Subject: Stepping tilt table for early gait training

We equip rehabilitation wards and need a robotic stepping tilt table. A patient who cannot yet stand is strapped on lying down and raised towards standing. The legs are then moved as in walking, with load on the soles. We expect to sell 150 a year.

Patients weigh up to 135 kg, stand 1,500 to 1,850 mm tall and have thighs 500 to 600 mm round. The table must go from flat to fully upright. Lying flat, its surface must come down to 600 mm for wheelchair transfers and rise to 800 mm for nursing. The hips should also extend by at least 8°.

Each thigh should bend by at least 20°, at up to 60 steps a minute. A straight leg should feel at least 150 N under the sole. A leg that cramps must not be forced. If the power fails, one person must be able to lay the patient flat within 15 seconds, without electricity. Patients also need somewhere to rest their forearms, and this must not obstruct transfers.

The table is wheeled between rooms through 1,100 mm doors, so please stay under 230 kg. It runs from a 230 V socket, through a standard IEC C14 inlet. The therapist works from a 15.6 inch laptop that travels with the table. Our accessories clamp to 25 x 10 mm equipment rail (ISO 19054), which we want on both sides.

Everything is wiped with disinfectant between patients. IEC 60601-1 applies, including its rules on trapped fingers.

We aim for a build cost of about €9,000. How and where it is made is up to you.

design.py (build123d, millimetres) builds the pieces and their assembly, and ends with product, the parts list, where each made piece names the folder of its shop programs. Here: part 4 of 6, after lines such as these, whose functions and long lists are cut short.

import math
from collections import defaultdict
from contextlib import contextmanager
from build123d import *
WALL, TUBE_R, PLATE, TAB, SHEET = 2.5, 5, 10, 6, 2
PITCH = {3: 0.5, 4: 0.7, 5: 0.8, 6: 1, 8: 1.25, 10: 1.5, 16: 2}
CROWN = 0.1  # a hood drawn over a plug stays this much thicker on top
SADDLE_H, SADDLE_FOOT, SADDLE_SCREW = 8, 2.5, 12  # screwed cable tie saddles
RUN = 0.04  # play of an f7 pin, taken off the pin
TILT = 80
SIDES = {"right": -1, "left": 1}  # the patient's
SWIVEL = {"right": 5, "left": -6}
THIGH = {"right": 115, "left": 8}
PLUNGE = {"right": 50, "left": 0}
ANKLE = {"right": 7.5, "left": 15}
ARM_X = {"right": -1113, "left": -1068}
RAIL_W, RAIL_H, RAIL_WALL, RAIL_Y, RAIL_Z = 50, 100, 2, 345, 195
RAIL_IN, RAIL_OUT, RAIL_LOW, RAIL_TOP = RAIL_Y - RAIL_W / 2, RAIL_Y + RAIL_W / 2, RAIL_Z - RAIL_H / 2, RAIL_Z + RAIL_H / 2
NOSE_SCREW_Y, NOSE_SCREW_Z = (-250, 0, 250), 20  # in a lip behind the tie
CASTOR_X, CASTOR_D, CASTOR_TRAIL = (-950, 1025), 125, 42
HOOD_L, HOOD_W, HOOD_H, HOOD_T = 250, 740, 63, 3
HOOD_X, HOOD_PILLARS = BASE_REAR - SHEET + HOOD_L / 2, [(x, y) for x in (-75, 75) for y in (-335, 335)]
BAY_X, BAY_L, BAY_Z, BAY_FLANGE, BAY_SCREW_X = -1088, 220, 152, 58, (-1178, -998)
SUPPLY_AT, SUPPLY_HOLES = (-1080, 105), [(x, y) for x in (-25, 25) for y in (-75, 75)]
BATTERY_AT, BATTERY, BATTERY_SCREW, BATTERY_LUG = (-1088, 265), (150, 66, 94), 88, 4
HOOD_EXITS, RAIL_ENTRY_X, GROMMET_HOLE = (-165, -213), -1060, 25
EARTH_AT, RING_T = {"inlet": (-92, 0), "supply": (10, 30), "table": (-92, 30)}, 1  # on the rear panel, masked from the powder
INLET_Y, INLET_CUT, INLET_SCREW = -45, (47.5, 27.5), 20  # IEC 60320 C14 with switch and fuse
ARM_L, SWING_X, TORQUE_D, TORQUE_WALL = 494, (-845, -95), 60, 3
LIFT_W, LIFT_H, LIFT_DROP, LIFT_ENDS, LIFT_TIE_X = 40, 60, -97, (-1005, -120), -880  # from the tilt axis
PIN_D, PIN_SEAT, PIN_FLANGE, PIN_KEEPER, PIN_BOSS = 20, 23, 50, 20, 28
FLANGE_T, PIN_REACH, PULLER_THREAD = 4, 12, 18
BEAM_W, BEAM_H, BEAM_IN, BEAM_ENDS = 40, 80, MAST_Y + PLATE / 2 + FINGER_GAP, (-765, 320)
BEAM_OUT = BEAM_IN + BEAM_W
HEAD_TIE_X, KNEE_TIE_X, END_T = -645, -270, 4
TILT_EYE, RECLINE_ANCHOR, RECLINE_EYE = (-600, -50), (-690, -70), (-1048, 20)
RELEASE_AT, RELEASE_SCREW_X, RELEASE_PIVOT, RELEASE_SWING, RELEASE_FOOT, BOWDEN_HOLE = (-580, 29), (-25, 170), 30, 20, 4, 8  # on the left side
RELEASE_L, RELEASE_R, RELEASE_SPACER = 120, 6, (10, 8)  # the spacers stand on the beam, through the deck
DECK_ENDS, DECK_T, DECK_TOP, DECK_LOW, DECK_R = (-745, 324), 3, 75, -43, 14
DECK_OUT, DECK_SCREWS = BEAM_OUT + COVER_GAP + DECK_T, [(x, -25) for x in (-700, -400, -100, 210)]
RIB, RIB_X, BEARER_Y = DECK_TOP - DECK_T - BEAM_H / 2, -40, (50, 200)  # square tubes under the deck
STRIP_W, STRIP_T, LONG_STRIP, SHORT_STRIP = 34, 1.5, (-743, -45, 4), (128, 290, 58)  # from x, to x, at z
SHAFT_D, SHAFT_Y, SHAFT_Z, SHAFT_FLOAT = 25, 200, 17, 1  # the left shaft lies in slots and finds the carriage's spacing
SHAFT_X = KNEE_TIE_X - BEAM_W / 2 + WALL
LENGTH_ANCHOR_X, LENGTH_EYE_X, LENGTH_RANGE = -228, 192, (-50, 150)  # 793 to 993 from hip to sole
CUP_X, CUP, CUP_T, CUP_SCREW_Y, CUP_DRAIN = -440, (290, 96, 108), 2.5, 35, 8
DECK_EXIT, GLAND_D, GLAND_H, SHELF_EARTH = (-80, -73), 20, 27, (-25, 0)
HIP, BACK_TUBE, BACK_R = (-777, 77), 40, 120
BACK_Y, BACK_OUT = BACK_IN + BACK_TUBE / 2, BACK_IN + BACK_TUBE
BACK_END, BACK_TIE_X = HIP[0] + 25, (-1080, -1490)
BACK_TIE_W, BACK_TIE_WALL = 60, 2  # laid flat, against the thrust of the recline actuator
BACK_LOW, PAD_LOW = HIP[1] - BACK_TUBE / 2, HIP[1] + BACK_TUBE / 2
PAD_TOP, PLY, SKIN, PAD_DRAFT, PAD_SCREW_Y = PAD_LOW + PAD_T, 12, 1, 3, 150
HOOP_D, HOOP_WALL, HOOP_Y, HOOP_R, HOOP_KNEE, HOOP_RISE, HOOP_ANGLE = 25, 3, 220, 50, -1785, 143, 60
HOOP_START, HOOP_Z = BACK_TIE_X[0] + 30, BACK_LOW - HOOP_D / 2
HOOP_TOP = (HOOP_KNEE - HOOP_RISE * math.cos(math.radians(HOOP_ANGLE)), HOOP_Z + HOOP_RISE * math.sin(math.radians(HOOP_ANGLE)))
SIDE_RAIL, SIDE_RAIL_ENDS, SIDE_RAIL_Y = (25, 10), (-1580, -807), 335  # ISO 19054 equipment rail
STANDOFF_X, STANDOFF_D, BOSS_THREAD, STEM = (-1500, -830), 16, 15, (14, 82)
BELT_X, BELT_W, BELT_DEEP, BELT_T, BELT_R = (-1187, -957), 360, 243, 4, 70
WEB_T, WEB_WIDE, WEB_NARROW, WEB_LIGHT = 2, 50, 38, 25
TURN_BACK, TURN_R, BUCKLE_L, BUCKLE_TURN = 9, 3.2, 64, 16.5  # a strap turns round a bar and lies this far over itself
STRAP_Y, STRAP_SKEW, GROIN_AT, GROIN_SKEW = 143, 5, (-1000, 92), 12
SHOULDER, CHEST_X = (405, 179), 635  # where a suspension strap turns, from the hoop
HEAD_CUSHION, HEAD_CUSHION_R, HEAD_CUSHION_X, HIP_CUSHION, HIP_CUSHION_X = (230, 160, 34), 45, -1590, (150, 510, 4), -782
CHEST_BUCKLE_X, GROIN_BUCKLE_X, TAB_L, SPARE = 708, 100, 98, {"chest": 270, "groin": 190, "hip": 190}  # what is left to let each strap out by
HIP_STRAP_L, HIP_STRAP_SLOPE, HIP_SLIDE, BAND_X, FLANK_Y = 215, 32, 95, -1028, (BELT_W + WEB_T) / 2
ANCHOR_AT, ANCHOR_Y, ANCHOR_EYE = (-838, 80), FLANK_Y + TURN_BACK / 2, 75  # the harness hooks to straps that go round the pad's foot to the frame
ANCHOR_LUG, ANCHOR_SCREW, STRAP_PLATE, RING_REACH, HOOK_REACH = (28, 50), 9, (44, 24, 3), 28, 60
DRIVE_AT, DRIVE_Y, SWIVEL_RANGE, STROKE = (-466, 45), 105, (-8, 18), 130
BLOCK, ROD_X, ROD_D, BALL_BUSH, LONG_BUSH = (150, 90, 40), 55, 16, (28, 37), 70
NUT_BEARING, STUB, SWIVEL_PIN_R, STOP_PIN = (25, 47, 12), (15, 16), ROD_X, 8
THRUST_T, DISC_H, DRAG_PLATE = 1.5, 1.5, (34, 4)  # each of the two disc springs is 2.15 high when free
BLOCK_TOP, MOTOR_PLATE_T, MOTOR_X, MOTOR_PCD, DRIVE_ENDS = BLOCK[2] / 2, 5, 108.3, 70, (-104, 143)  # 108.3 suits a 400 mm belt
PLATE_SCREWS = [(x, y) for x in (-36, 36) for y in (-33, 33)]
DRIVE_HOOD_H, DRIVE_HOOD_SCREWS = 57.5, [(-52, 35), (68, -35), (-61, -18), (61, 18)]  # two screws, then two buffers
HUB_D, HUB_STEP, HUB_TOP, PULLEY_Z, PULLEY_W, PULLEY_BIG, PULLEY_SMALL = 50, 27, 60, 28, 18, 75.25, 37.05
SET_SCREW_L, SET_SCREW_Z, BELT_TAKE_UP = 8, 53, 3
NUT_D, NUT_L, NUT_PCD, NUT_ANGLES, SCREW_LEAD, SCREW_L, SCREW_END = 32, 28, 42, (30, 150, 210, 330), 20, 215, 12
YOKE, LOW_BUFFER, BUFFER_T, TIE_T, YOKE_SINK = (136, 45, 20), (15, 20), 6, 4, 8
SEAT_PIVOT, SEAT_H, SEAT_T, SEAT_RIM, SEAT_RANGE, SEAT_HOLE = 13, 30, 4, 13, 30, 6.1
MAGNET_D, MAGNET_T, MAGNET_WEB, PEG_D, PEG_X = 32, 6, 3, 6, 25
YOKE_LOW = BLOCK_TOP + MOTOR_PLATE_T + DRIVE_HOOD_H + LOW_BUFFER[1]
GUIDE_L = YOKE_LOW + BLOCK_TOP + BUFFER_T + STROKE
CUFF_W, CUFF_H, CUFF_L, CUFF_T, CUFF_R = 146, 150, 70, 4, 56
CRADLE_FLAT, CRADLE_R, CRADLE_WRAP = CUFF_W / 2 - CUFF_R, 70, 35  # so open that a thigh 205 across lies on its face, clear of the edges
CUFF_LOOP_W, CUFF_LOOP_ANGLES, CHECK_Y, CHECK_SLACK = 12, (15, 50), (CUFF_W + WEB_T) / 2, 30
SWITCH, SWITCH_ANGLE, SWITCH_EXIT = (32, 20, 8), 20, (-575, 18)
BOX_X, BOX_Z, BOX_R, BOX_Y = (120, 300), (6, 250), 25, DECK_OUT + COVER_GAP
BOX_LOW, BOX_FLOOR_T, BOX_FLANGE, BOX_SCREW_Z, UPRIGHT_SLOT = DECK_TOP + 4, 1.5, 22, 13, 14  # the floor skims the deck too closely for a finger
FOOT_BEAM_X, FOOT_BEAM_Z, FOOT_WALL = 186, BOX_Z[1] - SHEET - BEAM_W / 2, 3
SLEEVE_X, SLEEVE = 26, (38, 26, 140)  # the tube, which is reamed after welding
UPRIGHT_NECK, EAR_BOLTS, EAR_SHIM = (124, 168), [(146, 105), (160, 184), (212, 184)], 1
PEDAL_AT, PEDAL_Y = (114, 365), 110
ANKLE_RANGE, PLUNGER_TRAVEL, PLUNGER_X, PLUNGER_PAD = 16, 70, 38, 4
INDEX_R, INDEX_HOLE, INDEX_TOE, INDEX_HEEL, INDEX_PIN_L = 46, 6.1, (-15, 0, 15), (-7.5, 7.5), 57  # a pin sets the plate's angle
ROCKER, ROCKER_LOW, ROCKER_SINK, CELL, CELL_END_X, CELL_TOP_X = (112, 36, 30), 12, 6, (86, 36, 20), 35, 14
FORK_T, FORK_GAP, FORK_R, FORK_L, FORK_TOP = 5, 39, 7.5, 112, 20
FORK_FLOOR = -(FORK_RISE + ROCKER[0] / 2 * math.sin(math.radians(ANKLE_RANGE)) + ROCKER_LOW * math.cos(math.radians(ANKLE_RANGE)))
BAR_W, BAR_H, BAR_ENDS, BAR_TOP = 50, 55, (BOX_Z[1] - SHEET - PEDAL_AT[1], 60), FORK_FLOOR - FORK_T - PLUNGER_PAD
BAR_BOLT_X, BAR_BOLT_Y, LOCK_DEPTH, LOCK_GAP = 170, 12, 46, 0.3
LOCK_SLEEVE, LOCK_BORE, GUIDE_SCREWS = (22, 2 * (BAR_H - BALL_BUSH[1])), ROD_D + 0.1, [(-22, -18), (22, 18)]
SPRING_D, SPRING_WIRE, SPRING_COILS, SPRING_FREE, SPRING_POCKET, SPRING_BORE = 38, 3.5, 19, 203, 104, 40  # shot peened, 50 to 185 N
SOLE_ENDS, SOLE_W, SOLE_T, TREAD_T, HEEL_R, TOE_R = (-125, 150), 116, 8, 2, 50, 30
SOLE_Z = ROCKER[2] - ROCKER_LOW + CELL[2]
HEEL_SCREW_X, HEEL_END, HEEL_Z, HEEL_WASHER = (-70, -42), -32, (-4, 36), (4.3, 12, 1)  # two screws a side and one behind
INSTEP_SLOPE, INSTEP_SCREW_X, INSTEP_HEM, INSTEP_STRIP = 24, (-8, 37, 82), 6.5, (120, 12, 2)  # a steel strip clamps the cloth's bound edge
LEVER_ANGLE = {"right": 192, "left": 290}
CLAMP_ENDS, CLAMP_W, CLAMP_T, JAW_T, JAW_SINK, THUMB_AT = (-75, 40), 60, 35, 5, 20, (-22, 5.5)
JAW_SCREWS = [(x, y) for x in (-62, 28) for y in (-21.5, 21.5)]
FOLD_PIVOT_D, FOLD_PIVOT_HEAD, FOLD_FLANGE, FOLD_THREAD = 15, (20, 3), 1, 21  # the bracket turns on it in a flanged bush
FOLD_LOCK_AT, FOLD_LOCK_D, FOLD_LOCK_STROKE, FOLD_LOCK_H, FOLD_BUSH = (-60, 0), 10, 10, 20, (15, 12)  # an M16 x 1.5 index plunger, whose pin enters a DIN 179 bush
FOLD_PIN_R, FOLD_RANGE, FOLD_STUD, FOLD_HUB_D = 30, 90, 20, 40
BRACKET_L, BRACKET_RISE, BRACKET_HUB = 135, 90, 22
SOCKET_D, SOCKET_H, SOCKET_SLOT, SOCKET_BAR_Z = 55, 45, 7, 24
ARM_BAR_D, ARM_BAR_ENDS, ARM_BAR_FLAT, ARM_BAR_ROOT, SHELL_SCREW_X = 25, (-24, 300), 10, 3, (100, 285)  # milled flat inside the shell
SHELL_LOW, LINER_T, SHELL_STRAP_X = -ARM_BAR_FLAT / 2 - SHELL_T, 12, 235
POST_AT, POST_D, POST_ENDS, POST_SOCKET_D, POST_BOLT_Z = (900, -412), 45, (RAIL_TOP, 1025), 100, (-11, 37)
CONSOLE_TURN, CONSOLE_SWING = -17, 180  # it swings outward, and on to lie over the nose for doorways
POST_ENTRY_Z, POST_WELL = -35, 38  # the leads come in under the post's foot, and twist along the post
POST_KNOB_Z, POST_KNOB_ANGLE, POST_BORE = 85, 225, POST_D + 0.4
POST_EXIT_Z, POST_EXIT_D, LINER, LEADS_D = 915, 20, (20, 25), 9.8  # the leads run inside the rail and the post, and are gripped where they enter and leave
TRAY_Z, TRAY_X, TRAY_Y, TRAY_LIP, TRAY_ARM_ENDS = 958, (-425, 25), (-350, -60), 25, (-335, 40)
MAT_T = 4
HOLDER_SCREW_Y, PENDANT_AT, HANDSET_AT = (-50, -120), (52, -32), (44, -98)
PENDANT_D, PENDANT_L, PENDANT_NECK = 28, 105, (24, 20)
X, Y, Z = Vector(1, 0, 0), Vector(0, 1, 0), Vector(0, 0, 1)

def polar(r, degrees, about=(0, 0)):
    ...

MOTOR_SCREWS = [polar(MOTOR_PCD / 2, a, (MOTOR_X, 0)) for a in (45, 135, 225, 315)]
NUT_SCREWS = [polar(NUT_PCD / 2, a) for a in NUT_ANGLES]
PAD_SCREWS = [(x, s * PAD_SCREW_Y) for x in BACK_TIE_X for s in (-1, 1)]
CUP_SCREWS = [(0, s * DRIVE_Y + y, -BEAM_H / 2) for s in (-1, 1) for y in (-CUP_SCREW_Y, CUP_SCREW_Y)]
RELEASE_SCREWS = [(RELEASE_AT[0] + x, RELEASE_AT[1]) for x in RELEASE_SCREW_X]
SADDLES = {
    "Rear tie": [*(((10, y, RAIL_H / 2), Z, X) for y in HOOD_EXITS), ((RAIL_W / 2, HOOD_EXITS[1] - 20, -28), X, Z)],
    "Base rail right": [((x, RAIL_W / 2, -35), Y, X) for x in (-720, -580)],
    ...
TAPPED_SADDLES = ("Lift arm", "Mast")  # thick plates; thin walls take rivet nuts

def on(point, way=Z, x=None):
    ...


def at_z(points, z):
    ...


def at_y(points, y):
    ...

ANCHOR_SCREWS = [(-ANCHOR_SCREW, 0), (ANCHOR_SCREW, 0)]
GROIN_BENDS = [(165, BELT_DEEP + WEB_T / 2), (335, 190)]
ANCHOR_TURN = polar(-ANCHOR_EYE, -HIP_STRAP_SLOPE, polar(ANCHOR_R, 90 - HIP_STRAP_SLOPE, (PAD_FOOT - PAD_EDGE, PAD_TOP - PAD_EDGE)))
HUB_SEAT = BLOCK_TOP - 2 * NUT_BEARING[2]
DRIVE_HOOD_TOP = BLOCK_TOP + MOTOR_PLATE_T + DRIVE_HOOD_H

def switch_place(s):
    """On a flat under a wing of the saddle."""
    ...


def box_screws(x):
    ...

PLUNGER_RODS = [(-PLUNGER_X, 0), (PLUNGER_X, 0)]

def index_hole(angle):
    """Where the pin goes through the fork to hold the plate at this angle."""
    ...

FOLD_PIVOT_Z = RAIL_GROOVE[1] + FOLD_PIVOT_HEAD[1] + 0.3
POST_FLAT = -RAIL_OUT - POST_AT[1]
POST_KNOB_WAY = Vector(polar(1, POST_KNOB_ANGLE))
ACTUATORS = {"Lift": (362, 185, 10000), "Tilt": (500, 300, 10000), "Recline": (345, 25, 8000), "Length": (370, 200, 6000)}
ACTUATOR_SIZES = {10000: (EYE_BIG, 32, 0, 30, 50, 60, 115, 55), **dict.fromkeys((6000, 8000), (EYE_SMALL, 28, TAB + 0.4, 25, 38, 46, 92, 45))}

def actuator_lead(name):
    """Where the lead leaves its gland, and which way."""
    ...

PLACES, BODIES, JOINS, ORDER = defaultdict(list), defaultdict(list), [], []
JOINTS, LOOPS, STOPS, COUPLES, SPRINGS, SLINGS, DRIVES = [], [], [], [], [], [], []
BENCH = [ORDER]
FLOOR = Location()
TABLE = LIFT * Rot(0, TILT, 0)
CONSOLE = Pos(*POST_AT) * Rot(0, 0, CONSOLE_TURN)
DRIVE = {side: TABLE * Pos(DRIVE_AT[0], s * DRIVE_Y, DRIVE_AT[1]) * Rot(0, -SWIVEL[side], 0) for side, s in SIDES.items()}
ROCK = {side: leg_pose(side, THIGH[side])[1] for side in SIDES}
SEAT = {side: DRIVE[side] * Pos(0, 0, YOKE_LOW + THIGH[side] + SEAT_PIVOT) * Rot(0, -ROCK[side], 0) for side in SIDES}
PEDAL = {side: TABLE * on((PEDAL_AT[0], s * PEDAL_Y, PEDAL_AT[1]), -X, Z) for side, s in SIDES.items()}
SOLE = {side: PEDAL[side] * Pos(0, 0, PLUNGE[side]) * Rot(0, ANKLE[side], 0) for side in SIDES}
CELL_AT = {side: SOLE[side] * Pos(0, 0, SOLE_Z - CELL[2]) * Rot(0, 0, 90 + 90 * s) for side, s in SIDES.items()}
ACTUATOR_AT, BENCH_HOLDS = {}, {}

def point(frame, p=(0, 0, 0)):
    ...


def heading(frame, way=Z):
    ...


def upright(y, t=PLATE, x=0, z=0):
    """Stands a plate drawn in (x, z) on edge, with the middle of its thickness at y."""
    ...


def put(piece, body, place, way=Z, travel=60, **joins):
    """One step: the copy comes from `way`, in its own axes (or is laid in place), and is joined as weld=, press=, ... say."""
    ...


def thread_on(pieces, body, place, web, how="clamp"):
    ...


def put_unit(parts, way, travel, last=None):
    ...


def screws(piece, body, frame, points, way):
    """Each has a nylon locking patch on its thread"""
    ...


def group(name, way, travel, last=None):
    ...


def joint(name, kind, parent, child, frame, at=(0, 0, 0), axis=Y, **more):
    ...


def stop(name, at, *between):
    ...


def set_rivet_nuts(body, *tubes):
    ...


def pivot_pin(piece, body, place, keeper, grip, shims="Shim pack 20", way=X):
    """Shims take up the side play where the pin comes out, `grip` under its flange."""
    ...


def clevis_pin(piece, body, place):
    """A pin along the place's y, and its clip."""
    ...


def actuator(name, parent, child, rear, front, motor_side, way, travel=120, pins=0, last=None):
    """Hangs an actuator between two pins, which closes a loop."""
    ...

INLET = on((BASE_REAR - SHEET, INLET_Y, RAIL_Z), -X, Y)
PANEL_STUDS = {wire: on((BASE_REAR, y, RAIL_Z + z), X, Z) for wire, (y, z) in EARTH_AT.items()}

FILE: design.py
def build_leg_drive(side):
    frame, case, nut, rotor, ram = DRIVE[side], f"{side} drive", f"{side} ball nut", f"{side} rotor", f"{side} thigh"
    yoke, motor, deck = frame * Pos(0, 0, YOKE_LOW + THIGH[side]), frame * Pos(MOTOR_X, 0, BLOCK_TOP), BLOCK_TOP + MOTOR_PLATE_T
    with group(case, heading(frame), 260):
        block = put("Swivel block", case, frame)
        for k in (0, 1):
            place = frame * Pos(0, 0, HUB_SEAT + k * NUT_BEARING[2])
            put_unit([("Nut bearing outer ring", case, place), ("Nut bearing inner ring", nut, place)], heading(frame), 30)
        for k in (-1, 1):
            put("Long ball bush", case, frame * Pos(k * ROD_X, 0, BLOCK_TOP - BALL_BUSH[1]), glue=block)
        put("Motor plate", case, frame * Pos(0, 0, BLOCK_TOP))  # shuts the bearings in
        by = put_unit([("Servo", case, motor), ("Servo shaft", rotor, motor)], heading(frame, -Z), 50)
        screws("Button screw M5x12", case, frame, at_z(PLATE_SCREWS + MOTOR_SCREWS, deck), Z)
        put("Nut hub", nut, frame)
        put("Bearing lock nut", nut, frame * Pos(0, 0, HUB_SEAT - 7), -Z, 30)
        big = put("Nut pulley", nut, frame * Pos(0, 0, PULLEY_Z) * Rot(0, 0, 45))
        for way in (Vector(polar(1, a)) for a in (45, 135)):
            put("Set screw", nut, frame * on(way * ((HUB_D - RUN) / 2 + SET_SCREW_L) + Z * SET_SCREW_Z, way), Z, 10)
        small = put("Motor pulley", rotor, frame * Pos(MOTOR_X, 0, PULLEY_Z))
        put("Set screw", rotor, frame * on((MOTOR_X, 7 + SET_SCREW_L, PULLEY_Z + PULLEY_W / 2), Y), Z, 14)
        belt = put("Toothed belt", case, frame * Pos(0, 0, PULLEY_Z + 1.5), "wound")
        pair = put_unit([("Ball nut", nut, frame * Pos(0, 0, HUB_TOP)), ("Ball screw", ram, yoke)], heading(frame), 180)
        screws("Cap screw M4x16", nut, frame, at_z(NUT_SCREWS, HUB_TOP + 10), Z)
        for p in at_z(DRIVE_HOOD_SCREWS, deck):
            put("Drive hood pillar", case, frame * Pos(p), Z, 10)
        hood = put("Drive hood", case, frame, Z, 270)
        screws("Button screw M4x10", case, frame, at_z(DRIVE_HOOD_SCREWS[:2], deck + DRIVE_HOOD_H + CROWN), Z)
        rests = [put("Yoke buffer", case, frame * Pos(p), Z, 12) for p in at_z(DRIVE_HOOD_SCREWS[2:], deck + DRIVE_HOOD_H)]
        bellows = put(f"Bellows {side}", case, frame * Pos(0, 0, DRIVE_HOOD_TOP), Z, 180, glue=hood)  # its other end sticks to the yoke
        bar = put("Cuff yoke", ram, yoke)
        put("Yoke pin", ram, yoke * on((0, -YOKE[1] / 2, 5), Y), Z, 45, press=bar)
        rods = [put("Guide rod", ram, yoke * Pos(k * ROD_X, 0, -GUIDE_L), -Z, GUIDE_L) for k in (-1, 1)]
        screws("Cap screw M8x30", ram, yoke, [(k * ROD_X, 0, YOKE[2] - YOKE_SINK) for k in (-1, 1)], Z)
        buffers = [put("End buffer", ram, yoke * Pos(k * ROD_X, 0, -GUIDE_L), -Z, 15, press=rod) for k, rod in zip((-1, 1), rods)]
        put("Rod tie", ram, yoke * Pos(0, 0, -GUIDE_L - TIE_T), -Z)
        screws("Button screw M8x16", ram, yoke, [(k * ROD_X, 0, -GUIDE_L - TIE_T) for k in (-1, 1)], -Z)
    for k in (1, -1):
        stub = frame * on((0, k * BLOCK[1] / 2, 0), Y * k)
        put("Stub sleeve", case, stub, Z, 15)
        if k == SIDES[side]:
            drag = put("Thrust washer", case, stub * Pos(0, 0, STUB[1] - 2 * DISC_H - THRUST_T), Z, 10)
            for z, way in ((STUB[1] - 2 * DISC_H, Z), (STUB[1], -Z)):
                put("Swivel disc spring", case, stub * on((0, 0, z), way), way, 10)
            put("Drag plate", case, stub * Pos(0, 0, STUB[1]), Z, 10)
        else:
            put("Large washer", case, stub * Pos(0, 0, STUB[1]), Z, 10)
        screws("Cap screw M8x30", case, stub, [(0, 0, STUB[1] + (DRAG_PLATE[1] if k == SIDES[side] else 2))], Z)
    pin = put("Stop pin", case, frame * on((-SWIVEL_PIN_R, 13 - BLOCK[1] / 2, 0), -Y), Z, 28, press=block)
    cheek, outer_cheek = (f"Drive cheek-{k}" for k in ((1, 1) if side == "right" else (3, 4)))
    ends = [a - SWIVEL[side] for a in SWIVEL_RANGE]
    joint(f"{side} swivel", "hinge", "leg frame", case, frame, axis=-Y, range=ends, holds_by=[drag, outer_cheek])  # the thigh leads it against a drag of 4 N m
    for end in ends:
        stop(f"{side} swivel", end, pin, cheek)
    joint(ram, "slide", case, ram, frame, axis=Z, range=[-THIGH[side], STROKE - THIGH[side]])
    stop(ram, -THIGH[side], bar, rests[0])
    stop(ram, STROKE - THIGH[side], buffers[0], block)
    joint(nut, "hinge", case, nut, frame, (0, 0, 8), Z)
    joint(rotor, "hinge", case, rotor, motor, axis=Z)
    COUPLES.append({"follows": nut, "drive": ram, "ratio": -360 / SCREW_LEAD, "between": pair, "unit": True})
    COUPLES.append({"follows": rotor, "drive": nut, "between": [small, big], "belt": belt})
    SLINGS.append([bellows, case, ram])
    DRIVES.append({"joint": ram, "by": by, "rated": 340, "peak": 440, "speed": 400, "brake": True})  # 0.64 N m, 2 : 1, lead 20; limited to 13 A; without power the brake holds 800 N
    return bar


def build_cuff(side, yoke):
    """The magnet lets a cramping leg go at 180 N, twice what the foot spring asks of it. The switch then stops and brakes both drives, and the check straps catch the knee.
    For standing on locked plungers they are pulled tight, and carry the knee in the magnet's place."""
    body, frame, top = f"{side} cuff", SEAT[side], SEAT[side] * Pos(0, 0, SEAT_H)
    with group(f"{side} seat", heading(DRIVE[side]), 30):
        saddle = put("Cuff seat", body, frame)
        magnet = put("Release magnet", body, top * Pos(0, 0, -MAGNET_T))
        put("Magnet nut", body, top * on((0, 0, -MAGNET_T - MAGNET_WEB), -Z), Z, 30)
        put("Cuff switch", body, frame * switch_place(-SIDES[side]), Z, 10, glue=saddle)
    for k in (-1, 1):
        put("Shoulder screw 6", f"{side} thigh", frame * on((0, k * YOKE[1] / 2, 0), Y * k), Z, 22)
    with group(body, heading(top), 30):
        cuff = put("Thigh cuff", body, top * Pos(0, 0, SHEET))
        closure = put("Cuff closure", body, top * Pos(0, 0, SHEET), Z, 90, sew=cuff)  # one end is sewn and the other is hook and loop
        for k in (-1, 1):
            for angle in CUFF_LOOP_ANGLES:
                put("Cuff loop", body, top * Pos(0, k * CRADLE_FLAT, SHEET + CUFF_H - CUFF_R) * Rot(-k * angle, 0, 0) * Pos(0, 0, CUFF_R), Z, 10, sew=cuff)
        if side == "right":
            put("Cuff tail", body, top * Pos(0, 0, SHEET + CUFF_H + WEB_T), sew=closure)
        put("Cuff cradle", body, top, -Z, glue=cuff, magnet=magnet)
    for turn in (0, 180):
        web = put("Check strap", body, frame * Rot(0, 0, turn), "threaded", sew=cuff, tie=saddle)
        thread_on(["Check slide"], body, frame * Rot(0, 0, turn) * on((0, CHECK_Y, SEAT_H + CUFF_R - 10), Y, Z), web)
    ends = [s * SEAT_RANGE - ROCK[side] for s in (-1, 1)]
    joint(body, "hinge", f"{side} thigh", body, frame, axis=-Y, range=ends, holds_by="load")
    for end in ends:
        stop(body, end, saddle, yoke)


def build_carriage():
    body = "foot carriage"
    with group(body, heading(TABLE), 120, Vector(heading(TABLE, -X)) * 30):
        yoke = put("Carriage yoke", body, TABLE * Pos(0, 0, SHAFT_Z - TAB / 2))
        sleeves = [put("Carriage sleeve", body, TABLE * on((SLEEVE_X, s * SHAFT_Y, SHAFT_Z), X, Y * s), X, weld=yoke) for s in (-1, 1)]
        for s, sleeve in zip((-1, 1), sleeves):
            put("Carriage upright", body, TABLE * upright(s * SHAFT_Y), Y, weld=sleeve)
        for s, sleeve in zip((-1, 1), sleeves):
            for x, way in ((SLEEVE_X, -X), (SLEEVE_X + SLEEVE[2], X)):
                put("Slide bush", body, TABLE * on((x, s * SHAFT_Y, SHAFT_Z), way), Z, 25, press=sleeve)
    for s in (-1, 1):
        put("Carriage shaft", "leg frame", TABLE * on((SHAFT_X, s * SHAFT_Y, SHAFT_Z), X), Z, 620)
    screws("Button screw M8x16", "leg frame", TABLE, [(SHAFT_X - WALL, s * SHAFT_Y, SHAFT_Z) for s in (-1, 1)], -X)
    joint("leg length", "slide", "leg frame", body, TABLE, (SLEEVE_X + SLEEVE[2] / 2, 0, SHAFT_Z), X, range=list(LENGTH_RANGE))
    by = actuator("Length", "leg frame", body, *(point(TABLE, (x, 0, SHAFT_Z)) for x in (LENGTH_ANCHOR_X, LENGTH_EYE_X)), Y, -Y, 90, pins=180, last=(0, 26, 0))
    DRIVES.append({"joint": "leg length", "by": by, "rated": 6000, "peak": 6000, "speed": 5, "brake": True})


ANCHORS = {s: TABLE * Pos(ANCHOR_AT[0], s * ANCHOR_Y, ANCHOR_AT[1]) * Rot(0, 0, 90 - 90 * s) for s in (-1, 1)}


def build_back():
    body = "back"
    with group(body, heading(TABLE), 100):
        frame = put("Back frame", body, TABLE * Pos(0, 0, HIP[1]))
        ties = [put("Back tie", body, TABLE * Pos(x, 0, HIP[1]), weld=frame) for x in BACK_TIE_X]
        put("Back tab", body, TABLE * upright(0, TAB), X, weld=ties[0])
        for s in (-1, 1):
            for x in STANDOFF_X:
                put("Frame boss", body, TABLE * on((x, s * BACK_OUT, HIP[1]), Y * s), weld=frame)
            for x, cross in zip(BACK_TIE_X, ties):
                put("Frame boss", body, TABLE * on((x, s * HOOP_Y, BACK_LOW), -Z), weld=cross)
        for place in ANCHORS.values():
            put("Harness lug", body, place, weld=frame)
        set_rivet_nuts(body, frame)
        for s in (-1, 1):
            put("Tube plug 40", body, TABLE * on((BACK_END, s * BACK_Y, HIP[1]), X, Y), Z, 15, press=frame)
    for s in (-1, 1):
        hinge = TABLE * on((HIP[0], s * BACK_OUT, HIP[1]), Y * s, -X)
        pivot_pin("Frame pin", body, hinge, PIN_KEEPER, BACK_TUBE, way=Y * s)
        put("Knob stem", body, hinge * Pos(0, 0, FLANGE_T), Z, 20)
        put("Ball knob", body, hinge * Pos(0, 0, FLANGE_T + STEM[1]), Z, 20)
    joint("recline", "hinge", "leg frame", body, TABLE, (HIP[0], 0, HIP[1]), range=[-10, 0])
    by = actuator("Recline", "leg frame", body, point(TABLE, at_y([RECLINE_ANCHOR], 0)[0]), point(TABLE, at_y([RECLINE_EYE], 0)[0]), heading(TABLE), X)
    DRIVES.append({"joint": "recline", "by": by, "rated": 960, "peak": 960, "speed": 1.6, "brake": True})  # 8 kN on 121 mm; at rest it holds twice that
    hoop = put("Strap hoop", body, TABLE, -X, 120)
    for s in (-1, 1):
        put("Hoop cap", body, TABLE * on((HOOP_START, s * HOOP_Y, HOOP_Z), X), Z, 15, press=hoop)
    screws("Button screw M6x35", body, TABLE, [(x, s * HOOP_Y, HOOP_Z - HOOP_D / 2) for x in BACK_TIE_X for s in (-1, 1)], -Z)
    for s in (-1, 1):
        for x in STANDOFF_X:
            put("Rail standoff", body, TABLE * on((x, s * BACK_OUT, HIP[1]), Y * s))
        rail = TABLE * on((0, s * SIDE_RAIL_Y, HIP[1]), Y * s, X)
        put("Side rail", body, rail)
        screws("Countersunk screw M6x45", body, rail, [(x, 0, SIDE_RAIL[1]) for x in STANDOFF_X], Z)


def build_upholstery():
    body, pad, top = "back", TABLE * Pos(0, 0, PAD_LOW), TABLE * Pos(0, 0, PAD_TOP)
    with group("pad", heading(TABLE), 150):
        ply = put("Pad board", body, pad)
        for p in at_z(PAD_SCREWS, PLY - 1.5):
            put("Tee nut", body, pad * Pos(p), Z, 15, press=ply)
        foam = put("Pad foam", body, pad, glue=ply)
        cover = put("Pad cover", body, pad, Z, 100, glue=[foam, ply])  # its hem is turned under the board and stapled
        put("Hip cushion", body, top * Pos(HIP_CUSHION_X, 0, 0), glue=cover)  # nothing pierces the cover, so that it can be disinfected
    put_unit([("Button screw M6x12", body, TABLE * on(p, -Z)) for p in at_z(PAD_SCREWS, PAD_LOW - BACK_TIE_WALL)], heading(TABLE, -Z), 60)
    with group("head cushion", heading(TABLE), 60):
        rest = top * Pos(HEAD_CUSHION_X, 0, 0)
        back = put("Cushion back", body, rest)
        foam = put("Head cushion", body, rest, glue=back)
        cushion = put("Cushion cover", body, rest, glue=[foam, back])
    put("Cushion strap", body, HOOP, "tied", tie="Strap hoop-1", glue=cushion)  # hook and loop sets the cushion's height
    for s, lug in ANCHORS.items():
        web, face = put("Anchor strap", body, TABLE * Pos(0, s * ANCHOR_Y, 0), "threaded"), lug * on((0, 0, -WEB_T), -Z, Y)
        put("Strap plate", body, face, Z, 20)
        screws("Button screw M6x12", body, face, at_z(ANCHOR_SCREWS, STRAP_PLATE[2]), Z)
        thread_on(["Anchor ring"], body, HIP_LINE * Pos(0, s * ANCHOR_Y, 0), web, "tie")


HOOP = TABLE * Pos(HOOP_TOP[0], 0, HOOP_TOP[1])
HIP_LINE = TABLE * Pos(ANCHOR_TURN[0], 0, ANCHOR_TURN[1]) * Rot(0, HIP_STRAP_SLOPE, 0)


def on_strap(a, b, share):
    """A place on a strap's straight run from a to b."""
    return on(a + (b - a) * share, (b - a).cross(Y), b - a)


def build_harness():
    """With its two chest buckles and two hooks undone, it comes off the table as one, to be washed."""
    body, top, front = "back", TABLE * Pos(0, 0, PAD_TOP), BELT_DEEP + WEB_T / 2
    belt = put("Chest belt", body, top)
    put("Belt band", body, top * Pos(BAND_X, 0, 0), Z, 90, sew=belt)  # one half is sewn and the other is hook tape
    for s in (-1, 1):
        put("Belt loop", body, top * Pos(BAND_X, s * 22, BELT_DEEP), sew=belt)
    for k, (side, s) in enumerate(SIDES.items(), 1):
        over, z = HOOP * Pos(0, s * STRAP_Y, 0), PAD_TOP + front - HOOP_TOP[1]
        shoulder, chest, catch = (Vector(x, -s * x * math.tan(math.radians(STRAP_SKEW)), z) for x, z in (SHOULDER, (CHEST_X, z), (CHEST_BUCKLE_X, z)))
        place = over * on_strap(chest, catch, 1)
        tab = put("Chest tab", body, place, sew=belt)
        buckle = thread_on(["Chest buckle", "Chest buckle button"], body, place, tab)
        thread_on(["Wide slide"], body, place * Pos(BUCKLE_L / 2 + 7, 0, 0), tab)
        web = put(f"Suspension strap {side}", body, over, "threaded", tie="Strap hoop-1", sew=belt, clamp=buckle)
        thread_on(["Wide slide"], body, over * on_strap(shoulder, chest, 0.7), web)
        under = top * Pos(GROIN_AT[0], s * GROIN_AT[1], 0) * Rot(0, 0, -s * GROIN_SKEW)
        place = under * Pos(GROIN_BUCKLE_X, 0, front)
        tab = put("Groin tab", body, place * Rot(0, 0, 180), sew=belt)
        buckle = thread_on(["Groin buckle", "Groin buckle button"], body, place, tab)
        web = put("Groin strap", body, under, "threaded", sew=belt, clamp=buckle)
        thread_on(["Strap slide"], body, under * on_strap(*map(Vector, at_y(GROIN_BENDS, 0)), 0.2), web)
        place = HIP_LINE * on((-RING_REACH - HOOK_REACH, s * FLANK_Y, TURN_BACK / 2), Y * s, X)
        web = put("Hip strap", body, place, sew=belt)
        thread_on(["Strap slide"], body, place * Pos(-HIP_SLIDE, 0, 0), web)
        JOINS.append([thread_on(["Snap hook"], body, place, web, "tie"), f"Anchor ring-{k}", "linked"])
    corner = top * Pos(BELT_X[0], BELT_R - BELT_W / 2, BELT_DEEP - BELT_R) * Rot(63, 0, 0) * Pos(0, 0, BELT_R)
    put("Strap tail", body, corner * Rot(0, 0, TILT - 87), sew=belt)


RELEASE = TABLE * on(at_y([RELEASE_AT], BEAM_OUT + RELEASE_SPACER[1])[0], Y, X)


def release_cable():
    """The Bowden cable from the emergency lever, through the left beam, to the quick release in the tilt actuator's rod."""
    (x, z), inward, rod = RELEASE_AT, [0, -1, 0], PLACES["Tilt actuator rod"][0]
    way = [["leg frame", point(TABLE, p), inward] for p in ((x, BEAM_OUT + RELEASE_SPACER[1], z), (x, BEAM_IN - 5, z), (x, 180, -10), (x, 30, -10))]
    return {"d": 5, "finish": "black rubber", "through": [*way, ["tilt rod", point(rod, (-ACTUATOR_SIZES[10000][1] / 2, 0, ACTUATORS["Tilt"][0] - 15)), heading(rod, X)]]}


def build_covers():
    body = "leg frame"
    BENCH_HOLDS["knee"] = saddle(body, "Knee tie", 3, SWITCH_R)
    with group("deck", heading(TABLE), 300):
        deck, under = put("Deck", body, TABLE), (BEAM_H + RIB) / 2
        put("Deck rib", body, TABLE * Pos(RIB_X, 0, under), -Z, 120, glue=deck)
        for s in (-1, 1):
            for x in (HEAD_TIE_X, KNEE_TIE_X):
                put("Deck bearer", body, TABLE * Pos(x, 0, under) * Rot(0, 0, 90 - 90 * s), -Z, glue=deck)
        BENCH_HOLDS["under"] = tie(body, deck, TABLE, (-130, -135, DECK_TOP - DECK_T), -Z, X, SWITCH_R)
        for p in at_z([DECK_EXIT, SWITCH_EXIT], DECK_TOP):
            put("Deck gland", body, TABLE * Pos(p), Z, 14)
            put("Gland nut", body, TABLE * Pos(p) * on((0, 0, -DECK_T), -Z), Z, 10)
    for s in (-1, 1):
        put("Drive wiper", body, TABLE * Pos(DRIVE_AT[0], s * DRIVE_Y, DECK_TOP), Z, 220, glue=deck)
    for p in at_y(RELEASE_SCREWS, BEAM_OUT):
        put("Release spacer", body, TABLE * on(p, Y), Z, 12)
    lever = RELEASE * Pos(0, 0, RELEASE_PIVOT)
    pair = put_unit([("Release lever", "release lever", lever), ("Release base", body, RELEASE)], [0, 1, 0], 60)
    screws("Cap screw M5x20", body, RELEASE, [(x, 0, RELEASE_FOOT) for x in RELEASE_SCREW_X], Z)
    joint("release lever", "hinge", body, "release lever", lever, axis=-Y, range=[0, RELEASE_SWING], holds_by=pair)
    for end in (0, RELEASE_SWING):
        stop("release lever", end, *pair)
    for s in (-1, 1):
        for p in at_y(DECK_SCREWS, s * BEAM_OUT):
            put("Cover shim", body, TABLE * on(p, Y * s, Z), -X, 30)
        screws("Button screw M5x16", body, TABLE, at_y(DECK_SCREWS, s * DECK_OUT), Y * s)
        x0, x1, z = LONG_STRIP
        put("Deck bumper", body, TABLE * on(((x0 + x1) / 2, s * DECK_OUT, z), Y * s, X), Z, 5, glue=deck)
        put("Rear drive cover", body, TABLE * on((CUP_X, s * DRIVE_Y, -BEAM_H / 2), -Z, X), Z, 120)
    screws("Button screw M5x16", body, TABLE, [(x, y, z - CUP_T) for x in (HEAD_TIE_X, KNEE_TIE_X) for _, y, z in CUP_SCREWS], -Z)
    hood = Pos(HOOD_X, 0, RAIL_TOP)
    for p in HOOD_PILLARS:
        put("Hood pillar", "base", hood * Pos(p), Z, 15)
    put("Electrics hood", "base", hood, Z, 70)
    screws("Button screw M5x16", "base", hood, at_z(HOOD_PILLARS, HOOD_H + CROWN), Z)


def build_foot_box():
    body, ear_y = "foot carriage", SHAFT_Y - PLATE / 2 - EAR_SHIM - TAB
    with group("foot box floor", heading(TABLE, X), 60):
        floor = put("Foot box floor", body, TABLE)
        for x, k in zip(BOX_X, (1, -1)):
            for p in box_screws(x + k * (SHEET + BOX_FLOOR_T)):
                put("Clinch nut", body, TABLE * on(p, X * k), Z, 5, press=floor)
    with group("foot box", heading(TABLE), 250):
        beam = put("Foot beam", body, TABLE * Pos(FOOT_BEAM_X, 0, FOOT_BEAM_Z))
        for s in (-1, 1):
            put("Foot beam ear", body, TABLE * upright(s * (ear_y + TAB / 2), TAB), -Y, weld=beam)
            for y in (-BAR_BOLT_Y, BAR_BOLT_Y):
                put("Foot beam sleeve", body, TABLE * on((BAR_BOLT_X, s * PEDAL_Y + y, FOOT_BEAM_Z - BEAM_W / 2), -Z), weld=beam)
        cheeks = [put("Foot box cheek", body, TABLE * upright(s * (BOX_Y + SHEET / 2), SHEET), Z * -s, weld=beam) for s in (-1, 1)]
        set_rivet_nuts(body, beam)
        for (side, s), cheek in zip(SIDES.items(), cheeks):
            x0, x1, z = SHORT_STRIP
            put("Foot bumper", body, TABLE * on(((x0 + x1) / 2, s * (BOX_Y + SHEET), z), Y * s, X), Z, 5, glue=cheek)
            put("Foot bar", body, PEDAL[side] * Pos(0, 0, BAR_TOP), X)
            screws("Cap screw M10x60", body, TABLE, [(BAR_BOLT_X, s * PEDAL_Y + y, FOOT_BEAM_Z - BEAM_W / 2) for y in (-BAR_BOLT_Y, BAR_BOLT_Y)], -Z)
    for s in (-1, 1):
        for p in at_y(EAR_BOLTS[::-1], s * (ear_y + TAB)):
            put("Ear shim", body, TABLE * on(p, Y * s, X), -X, 110)  # chosen so that the bolts don't pull the uprights; these faces are masked from the powder
        screws("Cap screw M10x20", body, TABLE, at_y(EAR_BOLTS, s * ear_y), Y * -s)
    put("Foot box wrap", body, TABLE, Z, 360)  # its long, free skirts spring to the floor's flanges
    screws("Button screw M5x16", body, TABLE, [(FOOT_BEAM_X, y, BOX_Z[1]) for y in NOSE_SCREW_Y], Z)
    for x, way in zip(BOX_X, (-X, X)):
        screws("Button screw M5x12", body, TABLE, box_screws(x), way)

def build_pedal(side):
    s, frame, sole = SIDES[side], PEDAL[side], SOLE[side]
    plunger, foot, lock, bar = f"{side} plunger", f"{side} foot", f"{side} plunger lock", "Foot bar-1" if s < 0 else "Foot bar-2"
    carriage, under = "foot carriage", BAR_TOP - 2 * BAR_H
    raised, tail = frame * Pos(0, 0, PLUNGE[side]), under - PLUNGER_TRAVEL - BUFFER_T
    for p in at_z(PLUNGER_RODS, BAR_TOP - BALL_BUSH[1]):
        put("Lock sleeve", carriage, frame * Pos(p), -Z, 25, glue=bar)
        put("Ball bush", carriage, frame * Pos(p), glue=bar)
    block = put("Guide block", carriage, frame * Pos(0, 0, under), -Z, 25)
    screws("Cap screw M6x70", carriage, frame, at_z(GUIDE_SCREWS, under), -Z)
    lower = [put("Ball bush", carriage, frame * Pos(p), -Z, glue=block) for p in at_z(PLUNGER_RODS, under)]
    pad = put("Plunger pad", carriage, frame * Pos(0, 0, BAR_TOP), glue=bar)
    spring = put(f"Foot spring {side}", plunger, frame * Pos(0, 0, BAR_TOP - SPRING_POCKET))
    with group(plunger, heading(frame), 160):
        fork, pilot = put("Ankle fork", plunger, raised), raised * on((0, 0, FORK_FLOOR - FORK_T), -Z)
        put("Spring pilot", plunger, pilot)
        screws("Button screw M5x12", plunger, pilot, [(0, 0, TAB)], Z)
        rods = [put("Plunger rod", plunger, raised * Pos(p), -Z) for p in at_z(PLUNGER_RODS, tail)]
        screws("Button screw M8x16", plunger, raised, at_z(PLUNGER_RODS, FORK_FLOOR), Z)
    buffers = [put("End buffer", plunger, raised * Pos(p), -Z, 15, press=rod) for p, rod in zip(at_z(PLUNGER_RODS, tail), rods)]
    for p in at_z(PLUNGER_RODS, tail):
        put("Large washer", plunger, raised * on(p, -Z), Z, 10)
    screws("Button screw M8x16", plunger, raised, at_z(PLUNGER_RODS, tail - 2), -Z)
    plate = sole * Pos(0, 0, SOLE_Z)
    with group(foot, heading(frame), 50):
        rocker = put("Ankle rocker", foot, sole)
        for k in (-1, 1):
            put("Bush 12", foot, sole * on((0, k * ROCKER[1] / 2, 0), Y * k), Z, 15, press=rocker)
        put("Load cell", foot, CELL_AT[side])
        screws("Button screw M6x35", foot, sole, [(k * CELL_END_X, 0, ROCKER_SINK - ROCKER_LOW) for k in (-1, 1)], -Z)
        footplate = put("Footplate", foot, plate)
        screws("Countersunk screw M6x20", foot, plate, [(k * CELL_TOP_X, 0, SOLE_T) for k in (-1, 1)], Z)
        put("Foot tread", foot, plate * Pos(0, 0, SOLE_T), glue=footplate)
        put("Heel holder", foot, plate, -X, 90)
        put("Instep strap", foot, plate)
        put("Instep flap", foot, plate, Z, 110)
        for k in (-1, 1):
            strip = plate * on((INSTEP_SCREW_X[1], k * (SOLE_W / 2 + WEB_T), SOLE_T / 2), Y * k, X)
            put("Instep strip", foot, strip, Z, 10)
            screws("Button screw M4x12", foot, strip, [(x - INSTEP_SCREW_X[1], 0, INSTEP_STRIP[2]) for x in INSTEP_SCREW_X], Z)
        flanks = [on((x, k * (SOLE_W / 2 + SHEET), SOLE_T / 2), Y * k) for x in HEEL_SCREW_X for k in (-1, 1)]
        for place in (*flanks, on((SOLE_ENDS[0] - SHEET, 0, SOLE_T / 2), -X)):
            put("Heel washer", foot, plate * place, Z, 10)
            screws("Button screw M4x10", foot, plate * place, [(0, 0, HEEL_WASHER[2])], Z)
    clevis_pin("Ankle pin", plunger, raised * Rot(0, 0, 90 - 90 * s))
    index, hole = f"{side} ankle index", raised * on(at_y([index_hole(ANKLE[side])], s * (FORK_GAP / 2 + FORK_T))[0], Y * s)
    pin = put("Index pin", index, hole, Z, INDEX_PIN_L + 2)
    joint(index, "slide", plunger, index, hole, axis=Z, range=[0, INDEX_PIN_L + 1], comes_out=True)
    stop(index, 0, pin, fork)
    travel, swing = [-PLUNGE[side], PLUNGER_TRAVEL - PLUNGE[side]], [-ANKLE_RANGE - ANKLE[side], ANKLE_RANGE - ANKLE[side]]
    joint(plunger, "slide", carriage, plunger, frame, (0, 0, BAR_TOP - BAR_H), Z, range=travel, holds_by="load")
    stop(plunger, travel[0], fork, pad)
    stop(plunger, travel[1], buffers[0], lower[0])
    SPRINGS.append({"copy": spring, "from": [plunger, point(pilot)], "to": [carriage, point(frame, (0, 0, BAR_TOP - SPRING_POCKET))]})
    joint(f"{side} ankle", "hinge", plunger, foot, raised, range=swing, after={index: INDEX_PIN_L + 1}, holds_by=[pin, rocker])
    for end in swing:
        stop(f"{side} ankle", end, rocker, fork)
    lever = frame * on((PLUNGER_X, s * (ROD_D / 2 + LOCK_GAP), BAR_TOP - LOCK_DEPTH), Y * s, at_y([polar(1, LEVER_ANGLE[side])], 0)[0])
    handle, shut = put("Lock lever", lock, lever, Z, 25), -360 * LOCK_GAP / PITCH[8]
    joint(lock, "screw", carriage, lock, lever, (0, 0, 8), Z, pitch=PITCH[8], range=[shut, 0])
    stop(lock, shut, handle, rods[1])


def build_arm_support(side):
    s, slide, arm, knob, thumb, index, fold = SIDES[side], *(f"{side} arm{part}" for part in (" clamp", "", " knob", " thumb screw", " index", " fold"))
    frame = TABLE * on((ARM_X[side], s * SIDE_RAIL_Y, HIP[1]), Y * s, X)
    rail, posts = ("Side rail-1", (1, 2)) if s < 0 else ("Side rail-2", (3, 4))
    with group(slide, heading(frame), 60):
        clamp = put(f"Rail clamp {side}", slide, frame)
        put("Fold pivot", slide, frame * Pos(0, 0, FOLD_PIVOT_Z), -Z, 50, press=clamp)
        catch = put("Fold bush", slide, frame * Pos(*FOLD_LOCK_AT, CLAMP_T - FOLD_BUSH[1]), Z, 15, press=clamp)
        pin = put("Fold stop pin", slide, frame * Pos(FOLD_PIN_R, 0, 11), Z, 30, press=clamp)
    jaw = put("Clamp jaw", slide, frame, -Z, 10)
    screws("Cap screw M5x20", slide, frame, at_z(JAW_SCREWS, CLAMP_T - JAW_SINK), Z)
    behind = frame * on(at_y([THUMB_AT], s * SIDE_RAIL[0] / 2)[0], Y * s)
    lock = put("Thumb screw", thumb, behind, Z, 25)
    face = CLAMP_T + FOLD_FLANGE
    y = s * (SIDE_RAIL_Y + face + PLATE / 2)
    socket = TABLE * on((ARM_X[side] - BRACKET_RISE + SOCKET_SLOT, y, HIP[1] + BRACKET_L), -X, Z)
    bar = socket * Pos(0, 0, SOCKET_BAR_Z)
    latch = frame * Pos(*FOLD_LOCK_AT, face + PLATE)
    with group(arm, heading(frame), 40):
        bracket = put("Arm bracket", arm, TABLE * upright(y, PLATE, ARM_X[side], HIP[1]))
        put("Bush 15", arm, frame * on((0, 0, face), -Z), Z, 15, press=bracket)
        sleeve, bolt = put_unit([("Fold plunger", arm, latch), ("Fold plunger pin", index, latch)], heading(frame), 25)
        put("Arm socket", arm, socket)
        spine = put("Arm bar", arm, bar, X)
        screws("Cap screw M5x45", arm, socket, [(0, 0, SOCKET_H - 6)], Z)
        shell = put("Forearm shell", arm, bar, X, 280)
        screws("Button screw M5x12", arm, bar, [(x, 0, SHELL_LOW) for x in SHELL_SCREW_X], -Z)
        put("Shell liner", arm, bar, Z, 100, glue=shell)
        put("Bar pad", arm, bar * Pos(0, 0, ARM_BAR_FLAT / 2), Z, 100, glue=spine)
        put("Shell strap", arm, bar * Pos(SHELL_STRAP_X, 0, 0), "tied", glue=shell)  # it closes with hook and loop
    washer = put("Large washer", slide, frame * Pos(0, 0, face + PLATE), Z, 10)
    star = put("Arm knob", knob, frame * Pos(0, 0, face + PLATE + 2 - FOLD_STUD), Z, FOLD_STUD + 2)
    ends = [STANDOFF_X[0] + STANDOFF_D / 2 - CLAMP_ENDS[0] - ARM_X[side], STANDOFF_X[1] - STANDOFF_D / 2 - CLAMP_ENDS[1] - ARM_X[side]]
    joint(f"{side} arm slide", "slide", "back", slide, frame, (0, 0, 5), X, range=ends, after={thumb: 180}, holds_by=[lock, rail])
    for end, k in zip(ends, posts):
        stop(f"{side} arm slide", end, jaw, f"Rail standoff-{k}")
    joint(thumb, "screw", slide, thumb, behind, (0, 0, 9), Z, pitch=PITCH[6], range=[0, 18 * 360], comes_out=True)
    stop(thumb, 0, lock, rail)
    joint(knob, "screw", slide, knob, frame, (0, 0, face), Z, pitch=PITCH[8], range=[0, 14.5 * 360], comes_out=True)
    stop(knob, 0, star, washer)
    joint(index, "slide", arm, index, latch, axis=Z, range=[0, FOLD_LOCK_STROKE], holds_by=[bolt, sleeve])
    for end in (0, FOLD_LOCK_STROKE):
        stop(index, end, bolt, sleeve)
    # The plunger's pin carries a leaning patient, 221 N m as 3.7 kN of shear; the knob only takes up the play. With both let go, the arm folds down beside the body.
    # The console is first swung out of the right arm's way.
    joint(fold, "hinge", slide, arm, frame, (0, 0, face + PLATE / 2), Z, range=sorted((0, s * FOLD_RANGE)),
          after={knob: 180, index: FOLD_LOCK_STROKE, **({"post knob": 180, "console": 45} if s < 0 else {})}, holds_by=[bolt, catch])
    for end in (0, s * FOLD_RANGE):
        stop(fold, end, bracket, pin)


def build_console():
    body, foot, top = "console", Pos(*POST_AT, RAIL_LOW), TRAY_Z + LIFT_W
    lower, upper = ([(POST_AT[0], -RAIL_IN, RAIL_Z + z)] for z in POST_BOLT_Z)
    with group("post socket", (0, -1, 0), 60):
        cup = put("Post socket", "base", foot)
        put("Cable liner", "base", foot * on((0, POST_FLAT + RAIL_WALL + 1, RAIL_H / 2 + POST_ENTRY_Z), -Y), -Z, 30, glue=cup)
    screws("Cap screw M8x65", "base", FLOOR, upper, Y)
    with group(body, (0, 0, 1), 80):
        post = put("Post", body, Pos(*POST_AT, POST_ENDS[0]))
        journal = put("Post foot", body, Pos(*POST_AT, POST_ENDS[0]), -Z, 20, weld=post)
        arm = put("Tray arm", body, CONSOLE * Pos(0, 0, TRAY_Z + LIFT_W / 2), Z, 80, weld=post)
        tray = put("Laptop tray", body, CONSOLE * Pos(0, 0, TRAY_Z), -Z, weld=arm)
        set_rivet_nuts(body, arm)
        put("Post grommet", body, CONSOLE * Pos(0, 0, POST_EXIT_Z), -Y, 10)
        put("Post cap", body, CONSOLE * Pos(0, 0, POST_ENDS[1]), Z, 15, press=post)
        for y, way in zip(TRAY_ARM_ENDS, (-Y, Y)):
            put("Tube plug 60", body, CONSOLE * on((0, y, TRAY_Z + LIFT_W / 2), way, Z), Z, 15, press=arm)
        mat = put("Tray mat", body, CONSOLE * Pos(0, 0, TRAY_Z), glue=tray)
        holder = put("Handset holder", body, CONSOLE * Pos(0, 0, top))
        screws("Button screw M5x16", body, CONSOLE, [(12, y, top + SHEET) for y in HOLDER_SCREW_Y], Z)
    keeper, = screws("Cap screw M8x75", "base", FLOOR, lower, Y)
    pinch = foot * on(POST_KNOB_WAY * (POST_D / 2) + Z * POST_KNOB_Z, POST_KNOB_WAY)
    knob = put("Post knob", "post knob", pinch, Z, 35)
    joint("post knob", "screw", "base", "post knob", pinch, (0, 0, 14), Z, pitch=PITCH[8], range=[0, 22.5 * 360], comes_out=True)
    stop("post knob", 0, knob, journal)
    joint(body, "hinge", "base", body, foot, (0, 0, 70), Z, range=[0, CONSOLE_SWING], after={"post knob": 180}, holds_by=[knob, journal])
    for end in (0, CONSOLE_SWING):  # the first keeps the tray a finger gap from the table
        stop(body, end, journal, keeper)
    put("Laptop", body, LAPTOP, rests=mat)
    put("Handset", body, HANDSET, Z, 220, rests=holder)
    head = PENDANT * Pos(0, 0, PENDANT_L - PENDANT_NECK[1])
    grip, collar, button = put_unit([("Stop pendant", body, PENDANT), ("Stop collar", body, head), ("Stop button", "stop button", head * Pos(0, 0, 10))], [0, 0, 1], 30)
    JOINS.append([grip, holder, "rests"])
    joint("stop button", "slide", body, "stop button", head, axis=-Z, range=[0, 4], holds_by=[button, grip])
    stop("stop button", 4, button, collar)


LAPTOP = CONSOLE * Pos(-228, -96, TRAY_Z + MAT_T)
HANDSET = CONSOLE * Pos(*HANDSET_AT, TRAY_Z + LIFT_W + SHEET)
PENDANT = CONSOLE * Pos(*PENDANT_AT, TRAY_Z + LIFT_W + SHEET)


# ================================================================ Wiring
# Rails:   230 V, 3 A: inlet with switch and fuses, to the power supply. The earth wires of inlet, supply and table each have a stud of their own on the steel base.
#          +24V, 22 A: power supply, set to the battery's float voltage of 27.3 V, or the battery (fuse 10 A) through its relay and diode.
#          VM, 24 V, fuse 25 A: the drives' rail, behind two relays in series; each coil hangs on one channel of the stop button.
#          VM is charged through a PTC before they close, and the processor reads the link between them, which shows a welded contact.
#          VT, two cores with a fuse of 10 A each: the table's share of VM, behind a relay whose coil hangs on the supply's mains contact (J9).
#          So the battery drives only tilt and lift. Without mains a buzzer sounds, and the processor lets the battery's relay go once the table is flat.
#          +24VL, fuse 2 A: relay coils, battery charger, and each board's own 5 V and 3.3 V.
# Drives:  tilt (J4) and lift (J5), 7.5 A, on the main board; recline (J4) and leg length (J5), 4 A, on the table board.
#          Each has a fuse, two relays, a transistor and a shunt; its Hall sensor and its potentiometer share its lead. One runs at a time.
#          Leg servos (J2, J3 of the table board), 6 A while stepping, 13 A peak, fuse 10 A, 13 A contacts: drive, encoder and the brake's output are inside, on the CAN bus.
# Sensors: load cells to the amplifiers at J6 and J7 of the table board, which also carries the inclinometer and is lacquered against damp.
#          Their zero lies at 1.03 V, so that offsets of either sign are read and tared; at 0.66 mV a newton they read to 2 kN.
#          Cuff switches (J8, J9 of the table board), on +24VL: a cuff off its saddle, or a broken lead, stops and brakes both servos.
# Console: stop button (J6), handset (J7) and laptop (J8) to the main board, through the post and the right base rail. Actuators run only while a key is held.
HARNESSES = []
LOOM_R, CABLE_R, PAIR_R, SWITCH_R = 7.5, 3.75, 3.8, 3.3  # half the thickness of what a tie holds


def socket(board_name, ref, **more):
    return {"board": f"{board_name} board-1", "ref": ref, **more}


def terminal(copy, by, frame, at, out, row=None, **more):
    return {"on": copy, "by": by, "at": point(frame, at), "out": heading(frame, out), **({"row": heading(frame, row)} if row else {}), **more}


def tie(body, host, frame, at, normal, along, r=CABLE_R):
    """Sticks a tie mount for a light lead on the host, and gives its hold."""
    place = frame * on(at, normal, along)
    return {"tie": put("Tie mount", body, place, Z, 10, glue=host), "at": point(place, (0, 0, 6 + r)), "along": heading(place, X)}


def saddle(body, piece, k=0, r=CABLE_R):
    """Screws a saddle on the piece's first copy, and gives its hold."""
    place = PLACES[piece][0] * on(*SADDLES[piece][k])
    if piece not in TAPPED_SADDLES:
        put("Rivet nut", body, place * Pos(-SADDLE_SCREW, 0, 0), Z, 15, crimp=f"{piece}-1")
    name = put("Tie saddle", body, place, Z, 10)
    screws("Button screw M5x12", body, place, [(-SADDLE_SCREW, 0, SADDLE_FOOT)], Z)
    return {"tie": name, "at": point(place, (0, 0, SADDLE_H + r)), "along": heading(place, X)}


def earth_ring(wire, out):
    return terminal(f"Earth stud-{list(EARTH_AT).index(wire) + 1}", "ring M4", PANEL_STUDS[wire], (0, 0, 0), out, Z)


def row(name, ties):
    """Ties along a straight run: their holds, and the way through them."""
    holds = {f"{name} {k}": hold for k, hold in enumerate(ties, 1)}
    gaps = [0, *(round(math.dist(a["at"], b["at"]) + 0.2, 1) for a, b in zip(ties, ties[1:]))]
    return holds, [step for pair in zip(gaps, holds) for step in pair][1:]


def harness(name, ends, holds, runs, after=None, **conductors):
    HARNESSES.append({"name": name, "after": after or BENCH[0][-1]["put"][-1], "ends": ends, "holds": holds, "runs": runs, **conductors})


def motor_end(name):
    return terminal(f"{name} actuator-1", "lead", ACTUATOR_AT[name], *actuator_lead(name))


def motor_cable(name, plug):
    net, amps = name.upper(), 7.5 if ACTUATORS[name][2] == 10000 else 4
    cores = [(f"{net}_A", "brown 1.3 mm2", amps), (f"{net}_B", "blue 1.3 mm2", amps), ("GND", "black", 0.02), ("+5V", "red", 0.02), (f"{net}_HALL", "yellow", 0.01), (f"{net}_POT", "green", 0.01)]
    return cable("4x0.25+2x1.3 robot cable", 7, plug, "motor", cores)


def cable(kind, d, start, end, cores):
    return {"kind": kind, "d": d, "from": start, "to": end, "cores": [[net, str(k), str(k), colour, amps] for k, (net, colour, amps) in enumerate(cores, 1)]}


def wire_supply():
    supply, battery = Pos(*SUPPLY_AT, BAY_Z), Pos(*BATTERY_AT, BAY_Z)
    harness("Mains", {"inlet": terminal("Fused inlet-1", "spade 6.3", INLET, (0, 0, -24), -Z, -X, pitch=12),
                      "supply": terminal("Power supply-1", "ferrule", supply, (-40, -112.5, 21), -Y, X, pitch=9.5),
                      "inlet earth": earth_ring("inlet", -X), "supply earth": earth_ring("supply", -X)},
            {}, [["inlet", 80, [-1140, INLET_Y, RAIL_Z], "supply"], ["inlet", 130, [-1140, -80, 175], "inlet earth"], ["supply", 140, [-1150, -35, 162], "supply earth"]], "Earth nut-3",
            wires=[["L", "inlet.1", "supply.1", "1 mm2 brown 600 V", 3], ["N", "inlet.2", "supply.2", "1 mm2 blue 600 V", 3],
                   ["PE", "inlet.3", "inlet earth.1", "1 mm2 green-yellow"], ["PE", "supply.3", "supply earth.1", "1 mm2 green-yellow"]])
    harness("Supply", {"supply": terminal("Power supply-1", "ferrule", supply, (30, -112.5, 21), -Y, -X, pitch=9.5), "board": socket("Main", "J1")}, {},
            [["supply", 95, "board"]], "Earth nut-3", wires=[["GND", "supply.1", "board.1", "4 mm2 black", 20], ["+24V", "supply.2", "board.2", "4 mm2 red", 20]])
    harness("Mains contact", {"supply": terminal("Power supply-1", "JST XH 2", supply, (-8, -112.5, 18), -Y, X), "board": socket("Main", "J9")}, {},
            [["supply", 175, "board"]], "Earth nut-3", wires=[["+24VL", "supply.1", "board.1", "AWG22 orange", 0.05], ["MAINS", "supply.2", "board.2", "AWG22 white", 0.05]])
    holds, way = row("supply", [tie("base", "Power supply-1", supply, (17, y, 41), Z, Y, 2.8) for y in (20, -80)])
    harness("Battery", {"pack": terminal("Battery-1", "lead", battery, (17, -BATTERY[1] / 2, 70), -Y), "board": socket("Main", "J2")},
            holds, [["pack", 115, *way, 170, "board"]],
            wires=[["BAT", "pack.1", "board.1", "AWG16 red", 7.5], ["GND", "pack.2", "board.2", "AWG16 black", 7.5], ["+24VL", "pack.3", "board.3", "AWG20 orange", 0.3]])


def wire_base():
    holds, way = row("rail", [saddle("base", "Base rail right", k) for k in range(2)])
    harness("Lift lead", {"board": socket("Main", "J5", keyed="colour and reach"), "motor": motor_end("Lift")}, {"exit": saddle("base", "Rear tie", 1), "down": saddle("base", "Rear tie", 2), **holds},
            [["board", 180, "exit", 115, "down", 250, [-880, -245, 125], *way, 240, "motor"]], cables=[motor_cable("Lift", "board")])
    holds = {"entry": {"at": [RAIL_ENTRY_X, -RAIL_Y, RAIL_TOP + 14], "along": [0, 0, -1]}, "rail": {"by": "Snap bushing-1", "at": [RAIL_ENTRY_X, -RAIL_Y, RAIL_TOP + 2], "along": [0, 0, -1]},
             "liner": {"by": "Cable liner-1", "at": point(PLACES["Cable liner"][0], (0, 0, LINER[1] / 2)), "along": [0, -1, 0]},
             "exit": {"by": "Post grommet-1", "at": point(CONSOLE, (0, 1 - POST_D / 2, POST_EXIT_Z)), "along": heading(CONSOLE, -Y)},
             "fork": {"at": point(CONSOLE, (0, -POST_D / 2 - 11, POST_EXIT_Z)), "along": heading(CONSOLE, -Y)},
             "post": {"tie": "Post-1", "at": point(CONSOLE, (0, -POST_D / 2 - 4, POST_EXIT_Z - 130)), "along": [0, 0, -1]}}
    rail = [[RAIL_ENTRY_X + 12, -RAIL_Y, RAIL_Z], *([x, 15 - RAIL_Y, RAIL_Z + 22] for x in (CASTOR_X[0], *SWING_X)), [POST_AT[0] - 60, 10 - RAIL_Y, RAIL_Z + POST_ENTRY_Z]]
    arches = [[ref, long, [RAIL_ENTRY_X + dx, 50 - RAIL_Y, RAIL_TOP + 14], [RAIL_ENTRY_X + dx / 2, 25 - RAIL_Y, RAIL_TOP + 42], "entry"] for ref, long, dx in (("J6", 200, 14), ("J7", 185, -8), ("J8", 185, -30))]
    post = [[POST_AT[0], POST_AT[1] - 8, RAIL_Z - 5], [*POST_AT, 500], point(CONSOLE, (0, 8, POST_EXIT_Z - 35))]
    harness("Console", {**{ref: socket("Main", ref, fitted_in_place=True) for ref in ("J6", "J7", "J8")},
                        "stop": terminal("Stop pendant-1", "lead", PENDANT, (0, 0, -PENDANT_NECK[1]), -Z), "handset": terminal("Handset-1", "lead", HANDSET, (11, 0, -210), -Z),
                        "laptop": terminal("Laptop-1", "USB-A", LAPTOP, (110, 0, 10), Y, X)}, holds,
            [*arches, ["entry", 12.2, "rail", 2100, *rail, "liner", 820, *post, "exit", 12.2, "fork"],
             ["fork", 160, point(CONSOLE, (0, -58, POST_EXIT_Z - 38)), "post"],
             ["post", 1240, *(point(CONSOLE, p) for p in ((-15, -60, 350), (12, -70, 290), (42, -60, 350))), "stop"],
             ["post", 500, *(point(CONSOLE, p) for p in ((8, -42, 610), (30, -72, 560), (55, -100, 610))), "handset"],
             ["fork", 235, *(point(CONSOLE, p) for p in ((-35, -62, 915), (-95, -15, 935))), "laptop"]],
            cables=[cable("4x0.25 cable", 4.8, "J6", "stop", [("+24VL", "brown", 0.05), ("STOP_A", "white", 0.05), ("+24VL", "yellow", 0.05), ("STOP_B", "green", 0.05)]),
                    cable("4x0.25 grey twisted pair cable", 4.8, "J7", "handset", [("+5V", "brown", 0.03), ("GND", "white", 0.03), ("HANDSET_TX", "yellow", 0.01), ("HANDSET_RX", "green", 0.01)]),
                    {"kind": "USB cable with isolated serial converter in its plug", "d": 4.4, "from": "J8", "to": "laptop", "amps": 0.05}])
    behind_post = lambda z: {"tie": "Post-1", "at": point(CONSOLE, (0, POST_D / 2 + 2.5, z)), "along": [0, 0, -1]}
    harness("Laptop supply", {"laptop": terminal("Laptop-1", "barrel", LAPTOP, (150, 0, 12), Y), "adapter": {"by": "open", "at": [1400, -600, 2.5], "out": [-0.8, 0.6, 0]}},
            {"high": behind_post(860), "low": behind_post(450)},  # the laptop's own adapter plugs into the wall
            [["laptop", 205, point(CONSOLE, (-50, 15, 950)), "high", 411, "low", 780, [985, -400, 290], [1110, -450, 130], "adapter"]],
            cables=[{"kind": "DC adapter cable", "d": 4.4, "from": "adapter", "to": "laptop", "amps": 2.4}])
